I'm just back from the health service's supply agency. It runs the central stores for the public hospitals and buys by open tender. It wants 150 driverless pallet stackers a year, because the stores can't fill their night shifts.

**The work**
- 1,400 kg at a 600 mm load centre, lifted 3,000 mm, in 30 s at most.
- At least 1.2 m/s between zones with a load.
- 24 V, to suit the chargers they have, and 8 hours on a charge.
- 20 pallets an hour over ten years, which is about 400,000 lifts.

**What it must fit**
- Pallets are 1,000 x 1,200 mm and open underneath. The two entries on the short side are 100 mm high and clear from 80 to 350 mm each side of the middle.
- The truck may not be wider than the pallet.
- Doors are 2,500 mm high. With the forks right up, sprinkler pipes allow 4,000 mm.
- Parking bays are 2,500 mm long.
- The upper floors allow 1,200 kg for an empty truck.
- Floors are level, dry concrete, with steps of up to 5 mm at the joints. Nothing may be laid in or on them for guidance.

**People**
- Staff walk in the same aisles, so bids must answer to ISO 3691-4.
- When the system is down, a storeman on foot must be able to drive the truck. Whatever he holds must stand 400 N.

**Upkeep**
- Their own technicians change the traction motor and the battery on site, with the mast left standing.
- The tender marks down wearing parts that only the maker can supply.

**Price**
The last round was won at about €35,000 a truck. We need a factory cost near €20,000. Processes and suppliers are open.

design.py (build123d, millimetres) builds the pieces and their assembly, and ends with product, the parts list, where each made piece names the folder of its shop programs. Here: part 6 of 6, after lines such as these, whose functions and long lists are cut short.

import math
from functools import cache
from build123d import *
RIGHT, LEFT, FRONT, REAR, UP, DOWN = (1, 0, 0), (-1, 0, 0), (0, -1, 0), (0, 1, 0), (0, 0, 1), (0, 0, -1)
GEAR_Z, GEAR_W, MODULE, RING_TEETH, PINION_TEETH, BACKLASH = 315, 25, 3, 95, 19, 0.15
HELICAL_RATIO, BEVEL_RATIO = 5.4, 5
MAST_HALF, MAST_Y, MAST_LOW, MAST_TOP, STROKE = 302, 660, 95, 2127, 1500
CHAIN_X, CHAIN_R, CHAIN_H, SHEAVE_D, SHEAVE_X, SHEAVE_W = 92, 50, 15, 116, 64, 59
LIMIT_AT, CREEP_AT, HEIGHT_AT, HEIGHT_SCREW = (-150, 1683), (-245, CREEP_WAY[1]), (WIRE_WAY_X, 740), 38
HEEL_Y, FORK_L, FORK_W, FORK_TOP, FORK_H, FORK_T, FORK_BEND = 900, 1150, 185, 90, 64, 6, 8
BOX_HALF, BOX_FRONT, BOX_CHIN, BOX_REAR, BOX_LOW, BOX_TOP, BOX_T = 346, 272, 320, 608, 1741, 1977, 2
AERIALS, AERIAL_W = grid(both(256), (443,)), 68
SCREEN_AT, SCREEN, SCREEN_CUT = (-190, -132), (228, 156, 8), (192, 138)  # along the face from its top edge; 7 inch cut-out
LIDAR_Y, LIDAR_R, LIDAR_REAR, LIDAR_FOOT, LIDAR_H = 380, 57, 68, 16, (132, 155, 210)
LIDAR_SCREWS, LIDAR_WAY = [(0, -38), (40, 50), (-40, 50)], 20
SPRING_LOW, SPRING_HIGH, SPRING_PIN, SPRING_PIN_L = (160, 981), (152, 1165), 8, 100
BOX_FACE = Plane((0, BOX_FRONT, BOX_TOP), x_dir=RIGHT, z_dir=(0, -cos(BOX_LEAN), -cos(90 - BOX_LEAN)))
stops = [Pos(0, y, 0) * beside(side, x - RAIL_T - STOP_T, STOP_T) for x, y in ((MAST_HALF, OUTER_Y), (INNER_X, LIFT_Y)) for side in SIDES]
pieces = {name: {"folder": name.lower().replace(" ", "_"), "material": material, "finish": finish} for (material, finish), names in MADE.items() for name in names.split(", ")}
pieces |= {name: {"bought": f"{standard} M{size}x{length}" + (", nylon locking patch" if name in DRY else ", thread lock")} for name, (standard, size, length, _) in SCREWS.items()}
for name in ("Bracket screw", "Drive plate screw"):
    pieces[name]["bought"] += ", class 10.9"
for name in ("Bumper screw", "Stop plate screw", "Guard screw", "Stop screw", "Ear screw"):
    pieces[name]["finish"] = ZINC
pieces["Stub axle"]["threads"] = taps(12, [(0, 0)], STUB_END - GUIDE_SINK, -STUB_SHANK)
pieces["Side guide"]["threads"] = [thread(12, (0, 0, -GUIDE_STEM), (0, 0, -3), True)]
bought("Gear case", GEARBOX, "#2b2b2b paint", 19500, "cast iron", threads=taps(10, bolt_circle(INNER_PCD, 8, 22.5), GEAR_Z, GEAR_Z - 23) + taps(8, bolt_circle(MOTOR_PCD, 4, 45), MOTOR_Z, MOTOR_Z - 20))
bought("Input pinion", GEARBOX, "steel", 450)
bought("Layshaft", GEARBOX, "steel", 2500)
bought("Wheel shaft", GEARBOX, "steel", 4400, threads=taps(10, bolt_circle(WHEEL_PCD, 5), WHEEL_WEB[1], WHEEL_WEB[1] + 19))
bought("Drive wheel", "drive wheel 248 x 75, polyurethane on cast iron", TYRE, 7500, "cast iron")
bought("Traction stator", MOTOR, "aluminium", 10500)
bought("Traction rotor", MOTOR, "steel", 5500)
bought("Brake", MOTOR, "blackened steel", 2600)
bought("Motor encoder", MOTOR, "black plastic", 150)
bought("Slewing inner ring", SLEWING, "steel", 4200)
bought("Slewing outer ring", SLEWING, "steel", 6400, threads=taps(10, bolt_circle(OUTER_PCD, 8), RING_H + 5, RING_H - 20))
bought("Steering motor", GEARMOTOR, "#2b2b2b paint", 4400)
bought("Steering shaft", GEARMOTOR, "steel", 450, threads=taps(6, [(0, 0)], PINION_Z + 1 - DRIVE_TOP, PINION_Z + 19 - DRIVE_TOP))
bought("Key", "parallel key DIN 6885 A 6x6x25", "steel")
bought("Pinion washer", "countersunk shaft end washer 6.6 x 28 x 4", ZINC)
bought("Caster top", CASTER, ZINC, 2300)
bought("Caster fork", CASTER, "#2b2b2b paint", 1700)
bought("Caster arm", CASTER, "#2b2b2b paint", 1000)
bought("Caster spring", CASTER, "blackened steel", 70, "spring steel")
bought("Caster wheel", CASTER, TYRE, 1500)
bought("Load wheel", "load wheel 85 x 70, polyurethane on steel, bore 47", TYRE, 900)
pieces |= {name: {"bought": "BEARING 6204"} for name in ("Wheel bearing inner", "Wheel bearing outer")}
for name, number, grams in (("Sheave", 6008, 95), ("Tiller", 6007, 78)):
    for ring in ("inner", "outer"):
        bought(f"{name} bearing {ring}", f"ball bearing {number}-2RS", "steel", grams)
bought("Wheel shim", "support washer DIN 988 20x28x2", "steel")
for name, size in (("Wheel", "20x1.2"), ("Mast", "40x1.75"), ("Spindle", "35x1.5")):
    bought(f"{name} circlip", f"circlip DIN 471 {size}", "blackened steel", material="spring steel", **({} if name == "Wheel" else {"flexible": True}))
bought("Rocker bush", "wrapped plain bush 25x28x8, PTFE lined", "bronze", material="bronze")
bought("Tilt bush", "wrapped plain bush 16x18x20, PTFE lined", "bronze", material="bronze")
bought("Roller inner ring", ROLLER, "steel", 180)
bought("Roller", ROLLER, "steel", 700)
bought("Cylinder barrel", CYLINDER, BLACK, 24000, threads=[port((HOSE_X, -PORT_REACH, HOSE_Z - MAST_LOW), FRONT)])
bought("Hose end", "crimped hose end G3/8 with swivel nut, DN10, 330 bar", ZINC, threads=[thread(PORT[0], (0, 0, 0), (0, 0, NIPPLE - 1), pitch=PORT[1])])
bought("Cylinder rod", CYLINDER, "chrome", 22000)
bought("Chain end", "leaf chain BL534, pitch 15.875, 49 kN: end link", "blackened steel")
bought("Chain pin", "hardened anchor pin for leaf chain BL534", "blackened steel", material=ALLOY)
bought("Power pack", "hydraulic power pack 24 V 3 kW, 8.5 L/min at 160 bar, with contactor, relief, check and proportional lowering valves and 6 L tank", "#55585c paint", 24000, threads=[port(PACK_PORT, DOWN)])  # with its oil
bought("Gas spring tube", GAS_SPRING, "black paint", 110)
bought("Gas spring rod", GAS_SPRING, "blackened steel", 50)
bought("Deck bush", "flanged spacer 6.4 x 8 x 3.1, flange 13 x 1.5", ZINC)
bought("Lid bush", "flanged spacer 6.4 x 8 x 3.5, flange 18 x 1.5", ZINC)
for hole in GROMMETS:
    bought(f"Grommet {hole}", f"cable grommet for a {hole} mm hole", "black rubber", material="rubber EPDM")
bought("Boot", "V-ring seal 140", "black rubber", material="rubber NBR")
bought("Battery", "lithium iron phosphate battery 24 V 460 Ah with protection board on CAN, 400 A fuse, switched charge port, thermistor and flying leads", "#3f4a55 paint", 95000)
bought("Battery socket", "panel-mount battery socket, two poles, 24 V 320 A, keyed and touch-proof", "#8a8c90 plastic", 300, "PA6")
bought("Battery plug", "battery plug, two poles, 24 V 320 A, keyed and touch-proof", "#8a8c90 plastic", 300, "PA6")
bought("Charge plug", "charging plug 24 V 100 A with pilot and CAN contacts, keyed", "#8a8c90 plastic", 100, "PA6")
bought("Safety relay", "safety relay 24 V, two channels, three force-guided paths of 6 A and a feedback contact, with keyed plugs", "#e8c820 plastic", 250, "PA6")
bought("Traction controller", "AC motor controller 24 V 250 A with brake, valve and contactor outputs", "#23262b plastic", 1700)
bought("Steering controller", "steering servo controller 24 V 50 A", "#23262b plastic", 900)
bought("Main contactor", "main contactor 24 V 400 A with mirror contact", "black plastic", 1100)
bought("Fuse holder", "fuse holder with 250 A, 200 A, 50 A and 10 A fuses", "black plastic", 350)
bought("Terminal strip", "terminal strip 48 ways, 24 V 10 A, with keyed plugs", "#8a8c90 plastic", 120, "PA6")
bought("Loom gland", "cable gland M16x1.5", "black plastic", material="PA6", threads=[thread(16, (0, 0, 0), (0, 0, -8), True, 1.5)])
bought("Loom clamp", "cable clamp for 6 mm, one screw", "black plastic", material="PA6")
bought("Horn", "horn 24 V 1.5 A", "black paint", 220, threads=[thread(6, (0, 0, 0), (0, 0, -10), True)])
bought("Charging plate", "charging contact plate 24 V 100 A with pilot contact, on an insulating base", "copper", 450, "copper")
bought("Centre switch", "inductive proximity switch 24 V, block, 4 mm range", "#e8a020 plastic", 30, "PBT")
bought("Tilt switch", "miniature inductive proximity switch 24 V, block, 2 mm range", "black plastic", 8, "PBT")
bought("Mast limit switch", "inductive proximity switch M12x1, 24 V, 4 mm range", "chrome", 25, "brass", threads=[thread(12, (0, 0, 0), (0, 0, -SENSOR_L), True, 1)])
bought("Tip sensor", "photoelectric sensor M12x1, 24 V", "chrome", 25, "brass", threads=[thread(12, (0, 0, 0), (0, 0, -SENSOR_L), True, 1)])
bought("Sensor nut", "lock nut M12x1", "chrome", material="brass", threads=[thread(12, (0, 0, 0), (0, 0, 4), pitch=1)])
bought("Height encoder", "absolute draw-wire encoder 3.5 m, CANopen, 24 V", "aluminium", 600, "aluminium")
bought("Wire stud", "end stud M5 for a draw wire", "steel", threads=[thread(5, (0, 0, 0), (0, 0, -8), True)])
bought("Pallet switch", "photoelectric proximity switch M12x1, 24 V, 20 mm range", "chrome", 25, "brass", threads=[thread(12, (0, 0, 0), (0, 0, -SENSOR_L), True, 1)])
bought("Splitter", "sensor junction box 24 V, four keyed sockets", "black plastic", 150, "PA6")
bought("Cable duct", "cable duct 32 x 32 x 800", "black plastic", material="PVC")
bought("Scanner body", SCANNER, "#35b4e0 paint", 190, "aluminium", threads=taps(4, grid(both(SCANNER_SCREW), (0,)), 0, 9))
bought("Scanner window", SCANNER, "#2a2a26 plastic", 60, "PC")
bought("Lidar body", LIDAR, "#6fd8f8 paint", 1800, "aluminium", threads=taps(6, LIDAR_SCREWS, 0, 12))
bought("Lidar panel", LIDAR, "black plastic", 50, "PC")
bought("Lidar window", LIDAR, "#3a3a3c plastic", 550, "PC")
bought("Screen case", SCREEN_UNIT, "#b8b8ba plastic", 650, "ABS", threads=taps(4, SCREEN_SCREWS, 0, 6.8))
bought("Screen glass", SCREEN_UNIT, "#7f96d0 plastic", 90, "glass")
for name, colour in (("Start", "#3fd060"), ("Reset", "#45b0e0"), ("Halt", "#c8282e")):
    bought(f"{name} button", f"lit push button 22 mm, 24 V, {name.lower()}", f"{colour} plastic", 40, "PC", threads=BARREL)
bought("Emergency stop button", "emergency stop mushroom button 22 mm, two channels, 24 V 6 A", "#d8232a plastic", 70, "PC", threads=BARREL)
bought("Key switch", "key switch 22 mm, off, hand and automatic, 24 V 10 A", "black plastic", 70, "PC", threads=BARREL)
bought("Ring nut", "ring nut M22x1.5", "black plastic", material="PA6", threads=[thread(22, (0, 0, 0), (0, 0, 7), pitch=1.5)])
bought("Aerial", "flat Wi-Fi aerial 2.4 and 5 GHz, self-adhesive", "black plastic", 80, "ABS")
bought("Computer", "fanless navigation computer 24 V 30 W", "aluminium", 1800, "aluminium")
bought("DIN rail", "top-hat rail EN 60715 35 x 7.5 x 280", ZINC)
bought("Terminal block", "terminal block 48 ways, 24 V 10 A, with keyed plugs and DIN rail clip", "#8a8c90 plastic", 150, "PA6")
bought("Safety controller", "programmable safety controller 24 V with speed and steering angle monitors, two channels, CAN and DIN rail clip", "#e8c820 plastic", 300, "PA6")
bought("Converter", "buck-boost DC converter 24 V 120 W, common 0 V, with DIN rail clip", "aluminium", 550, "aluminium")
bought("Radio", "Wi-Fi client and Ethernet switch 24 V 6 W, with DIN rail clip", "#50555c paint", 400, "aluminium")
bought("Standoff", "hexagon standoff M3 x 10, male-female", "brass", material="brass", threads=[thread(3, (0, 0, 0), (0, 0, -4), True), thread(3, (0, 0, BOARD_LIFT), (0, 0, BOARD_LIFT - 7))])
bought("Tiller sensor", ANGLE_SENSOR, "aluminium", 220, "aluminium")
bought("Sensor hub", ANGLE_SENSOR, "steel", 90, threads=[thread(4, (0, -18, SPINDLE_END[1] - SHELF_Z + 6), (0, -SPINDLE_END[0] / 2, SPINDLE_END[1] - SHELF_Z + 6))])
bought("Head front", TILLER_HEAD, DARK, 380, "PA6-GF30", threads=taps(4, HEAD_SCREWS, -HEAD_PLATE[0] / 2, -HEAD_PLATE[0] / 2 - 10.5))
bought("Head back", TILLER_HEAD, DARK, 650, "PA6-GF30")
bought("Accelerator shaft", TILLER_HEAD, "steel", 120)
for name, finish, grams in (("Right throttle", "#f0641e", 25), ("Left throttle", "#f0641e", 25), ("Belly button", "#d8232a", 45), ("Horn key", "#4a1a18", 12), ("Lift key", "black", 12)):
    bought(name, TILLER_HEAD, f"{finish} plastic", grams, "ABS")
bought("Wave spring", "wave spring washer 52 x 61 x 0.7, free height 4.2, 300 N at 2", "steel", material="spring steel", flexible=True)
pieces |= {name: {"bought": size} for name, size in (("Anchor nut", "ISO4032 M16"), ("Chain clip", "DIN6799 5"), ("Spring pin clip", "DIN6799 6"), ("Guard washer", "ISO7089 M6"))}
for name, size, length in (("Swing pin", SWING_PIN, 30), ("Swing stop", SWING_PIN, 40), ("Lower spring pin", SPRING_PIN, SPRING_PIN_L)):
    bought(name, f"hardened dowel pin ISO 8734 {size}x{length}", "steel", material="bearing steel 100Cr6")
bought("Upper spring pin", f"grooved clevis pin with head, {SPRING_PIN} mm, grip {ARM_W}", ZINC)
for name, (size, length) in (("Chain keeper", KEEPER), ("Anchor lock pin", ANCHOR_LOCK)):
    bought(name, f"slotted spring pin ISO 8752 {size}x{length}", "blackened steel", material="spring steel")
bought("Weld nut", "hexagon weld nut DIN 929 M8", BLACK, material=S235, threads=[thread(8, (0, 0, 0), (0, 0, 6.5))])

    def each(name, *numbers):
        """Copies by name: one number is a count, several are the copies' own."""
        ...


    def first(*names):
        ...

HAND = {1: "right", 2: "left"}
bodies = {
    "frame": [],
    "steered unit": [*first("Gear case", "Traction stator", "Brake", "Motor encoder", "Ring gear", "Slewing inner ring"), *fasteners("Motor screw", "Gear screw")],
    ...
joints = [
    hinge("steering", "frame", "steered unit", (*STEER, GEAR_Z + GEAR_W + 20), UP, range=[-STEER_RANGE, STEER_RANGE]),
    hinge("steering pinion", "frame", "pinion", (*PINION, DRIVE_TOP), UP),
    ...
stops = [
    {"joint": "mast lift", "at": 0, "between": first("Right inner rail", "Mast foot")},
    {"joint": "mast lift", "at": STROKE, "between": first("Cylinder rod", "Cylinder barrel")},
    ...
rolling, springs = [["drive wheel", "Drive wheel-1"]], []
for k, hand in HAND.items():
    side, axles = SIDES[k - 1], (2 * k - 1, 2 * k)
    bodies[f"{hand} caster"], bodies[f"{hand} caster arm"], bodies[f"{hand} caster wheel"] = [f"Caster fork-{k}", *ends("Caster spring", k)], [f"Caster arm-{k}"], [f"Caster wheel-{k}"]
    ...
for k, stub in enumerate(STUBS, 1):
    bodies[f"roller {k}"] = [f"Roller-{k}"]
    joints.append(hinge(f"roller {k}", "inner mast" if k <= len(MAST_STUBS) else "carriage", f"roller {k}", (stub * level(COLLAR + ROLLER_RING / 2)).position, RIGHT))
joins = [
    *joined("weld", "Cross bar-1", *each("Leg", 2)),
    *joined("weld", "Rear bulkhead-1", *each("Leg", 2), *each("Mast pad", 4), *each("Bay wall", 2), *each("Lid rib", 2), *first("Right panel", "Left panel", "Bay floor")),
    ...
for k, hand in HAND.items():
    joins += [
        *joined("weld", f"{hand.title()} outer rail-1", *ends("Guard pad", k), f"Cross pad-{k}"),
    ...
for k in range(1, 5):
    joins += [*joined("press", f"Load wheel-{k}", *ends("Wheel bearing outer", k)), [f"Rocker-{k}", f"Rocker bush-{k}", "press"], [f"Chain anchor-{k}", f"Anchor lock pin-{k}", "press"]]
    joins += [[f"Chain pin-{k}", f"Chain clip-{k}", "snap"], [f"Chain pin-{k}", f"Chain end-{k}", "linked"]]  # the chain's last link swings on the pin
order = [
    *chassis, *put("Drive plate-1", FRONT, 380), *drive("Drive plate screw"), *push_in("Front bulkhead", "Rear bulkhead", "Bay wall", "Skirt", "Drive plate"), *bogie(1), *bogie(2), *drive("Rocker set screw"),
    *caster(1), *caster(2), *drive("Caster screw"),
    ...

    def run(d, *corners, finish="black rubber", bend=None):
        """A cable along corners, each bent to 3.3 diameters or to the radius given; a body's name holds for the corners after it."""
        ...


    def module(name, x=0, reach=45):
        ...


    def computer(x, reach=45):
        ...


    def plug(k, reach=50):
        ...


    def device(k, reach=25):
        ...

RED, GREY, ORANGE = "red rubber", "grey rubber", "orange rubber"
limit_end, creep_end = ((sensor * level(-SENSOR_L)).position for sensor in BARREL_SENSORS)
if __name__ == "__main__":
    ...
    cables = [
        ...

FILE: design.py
        run(4, limit_end, (LIMIT_AT[0], 595, LIMIT_AT[1]), (-119, 595, 1712), (-119, 621, 1730), (-119, 621, 1795), (-119, 520, 1795), *module("Terminal block", 15, 40)[::-1], finish=GREY),  # top mast switch
        run(8, *module("Terminal block", -2, 105), *module("Safety controller", -4, 55)[::-1], finish=GREY),  # supply, CAN, inputs and outputs
        run(5, *module("Terminal block", 9, 120), *module("Converter", -22, 80)[::-1], finish=RED),  # control rail and 0 V, to the converter
        run(5, *module("Converter", 10, 100), *module("Terminal block", -26, 75)[::-1], finish=RED),  # regulated rail and 0 V, from it
        run(5, *module("Terminal block", -9, 135), *computer(-65, 115)[::-1], finish=GREY),  # CAN to the drives
        run(6, *module("Terminal block", 3, 150), *plug("J4", 178)[::-1], finish=GREY),  # mast and fork sensors, drive enable
        run(4, *device(1, 15), *module("Safety controller", 10, 115)[::-1], finish=GREY),  # reset
        run(5, *module("Converter", 20), *module("Radio", -4, 50)[::-1], finish=RED),
        run(6, *module("Converter", 0, 70), *computer(60, 90)[::-1], finish=RED),
        run(6, *module("Radio", 12, 60), *computer(40, 75)[::-1], finish=GREY),
        run(5, *module("Converter", -11, 45), *plug("J1", 113)[::-1], finish=RED),
        run(5, *plug("J2", 85), *computer(-45, 37)[::-1], finish=GREY),
        *(run(4, *device(k), *plug("J3", 140)[::-1], finish=GREY) for k in range(3)),
        run(6, *(BOX_FACE.from_local_coords((*SCREEN_AT, depth)) for depth in (-32, -70)), *computer(0, 150)[::-1], finish=GREY),  # the screen's data
        run(5, *(BOX_FACE.from_local_coords((SCREEN_AT[0] - 60, SCREEN_AT[1], depth)) for depth in (-32, -70)), *module("Terminal block", -15, 100)[::-1], finish=RED),  # its supply
        run(7, (3, LIDAR_Y + LIDAR_WAY, BOX_TOP + LIDAR_FOOT), (3, LIDAR_Y + LIDAR_WAY, 1920), *computer(-20, 100)[::-1], finish=GREY),  # the lidar's data
        run(5, (-5, LIDAR_Y + LIDAR_WAY, BOX_TOP + LIDAR_FOOT), (-5, LIDAR_Y + LIDAR_WAY, 1900), *module("Terminal block", 27, 160)[::-1], finish=RED),  # its supply
        *(run(3, (x, y, BOX_TOP - BOX_T - 3), (x, y, 1935), *module("Radio", 4, 82)[::-1]) for x, y in AERIALS),
    ]

    def lift(stroke):
        return {"mast lift": stroke, **{f"{hand} sheave": round(math.degrees(stroke / CHAIN_R)) for hand in HAND.values()}}

    product = {
        "name": "autonomous pallet stacker forklift",
        "yearly": 150,
        "pieces": pieces,
        "bodies": bodies,
        "joins": joins,
        "joints": joints,
        "stops": stops,
        "springs": springs,
        "loops": [{"between": ["gas spring rod", "tiller"], "at": [0, *SPRING_HIGH], "axis": list(RIGHT)}],
        "couples": [
            {"follows": "steering pinion", "drive": "steering", "ratio": -RING_TEETH / PINION_TEETH, "between": first("Pinion", "Ring gear")},
            {"follows": "layshaft", "drive": "drive wheel", "ratio": BEVEL_RATIO, "between": first("Layshaft", "Wheel shaft"), "unit": True},
            {"follows": "traction rotor", "drive": "layshaft", "ratio": -HELICAL_RATIO, "between": first("Input pinion", "Layshaft"), "unit": True},
            {"follows": "fork lift", "drive": "mast lift", "ratio": 1, "cable": True},  # two leaf chains pull the carriage up and its weight brings it down
        ],
        "drives": [
            {"joint": "drive wheel", "by": first("Traction stator", "Traction rotor"), "rated": 125, "peak": 330, "speed": 690, "brake": True},
            {"joint": "steering", "by": first("Steering motor", "Steering shaft"), "rated": 240, "peak": 480, "speed": 60, "brake": False},
            {"joint": "mast lift", "by": first("Cylinder barrel", "Cylinder rod"), "rated": 34000, "peak": 39000, "speed": 57, "brake": True},  # 138 and 160 bar; single acting, and a check valve holds it in place of a brake
        ],
        "tools": [{"on": "Fork-1", "at": [0, HEEL_Y + 600, FORK_TOP], "payload_kg": 1400}],
        "carries": [{"on": each("Fork", 2), "newtons": 13700}],
        "rolls": {"along": list(REAR), "wheels": rolling, "driven_by": "drive wheel"},
        "cables": cables,
        "order": order,
        "show": [
            {"move": {"drive wheel": -280}, "seconds": 1.2},
            {"move": lift(STROKE), "seconds": 2},
            {"move": lift(120), "seconds": 1.4},
            {"move": {"drive wheel": 0}, "seconds": 1},
            {"move": {"steering": 70, "tiller swing": 50, "tiller tilt": 45}, "seconds": 0.8},
            {"move": {"steering": 0, "tiller swing": 0, "tiller tilt": 0, **lift(0)}, "seconds": 0.8},
        ],
        "spec": {
            "grams": 1080000, "volts": 24, "watts": 1145, "run_hours": 8,
            "loads": [{"joint": "tiller tilt", "newtons": 400}, {"joint": "tiller swing", "newtons": 400}, {"on": "Emergency stop button-2", "newtons": 400, "way": list(DOWN)}],
        },
    }
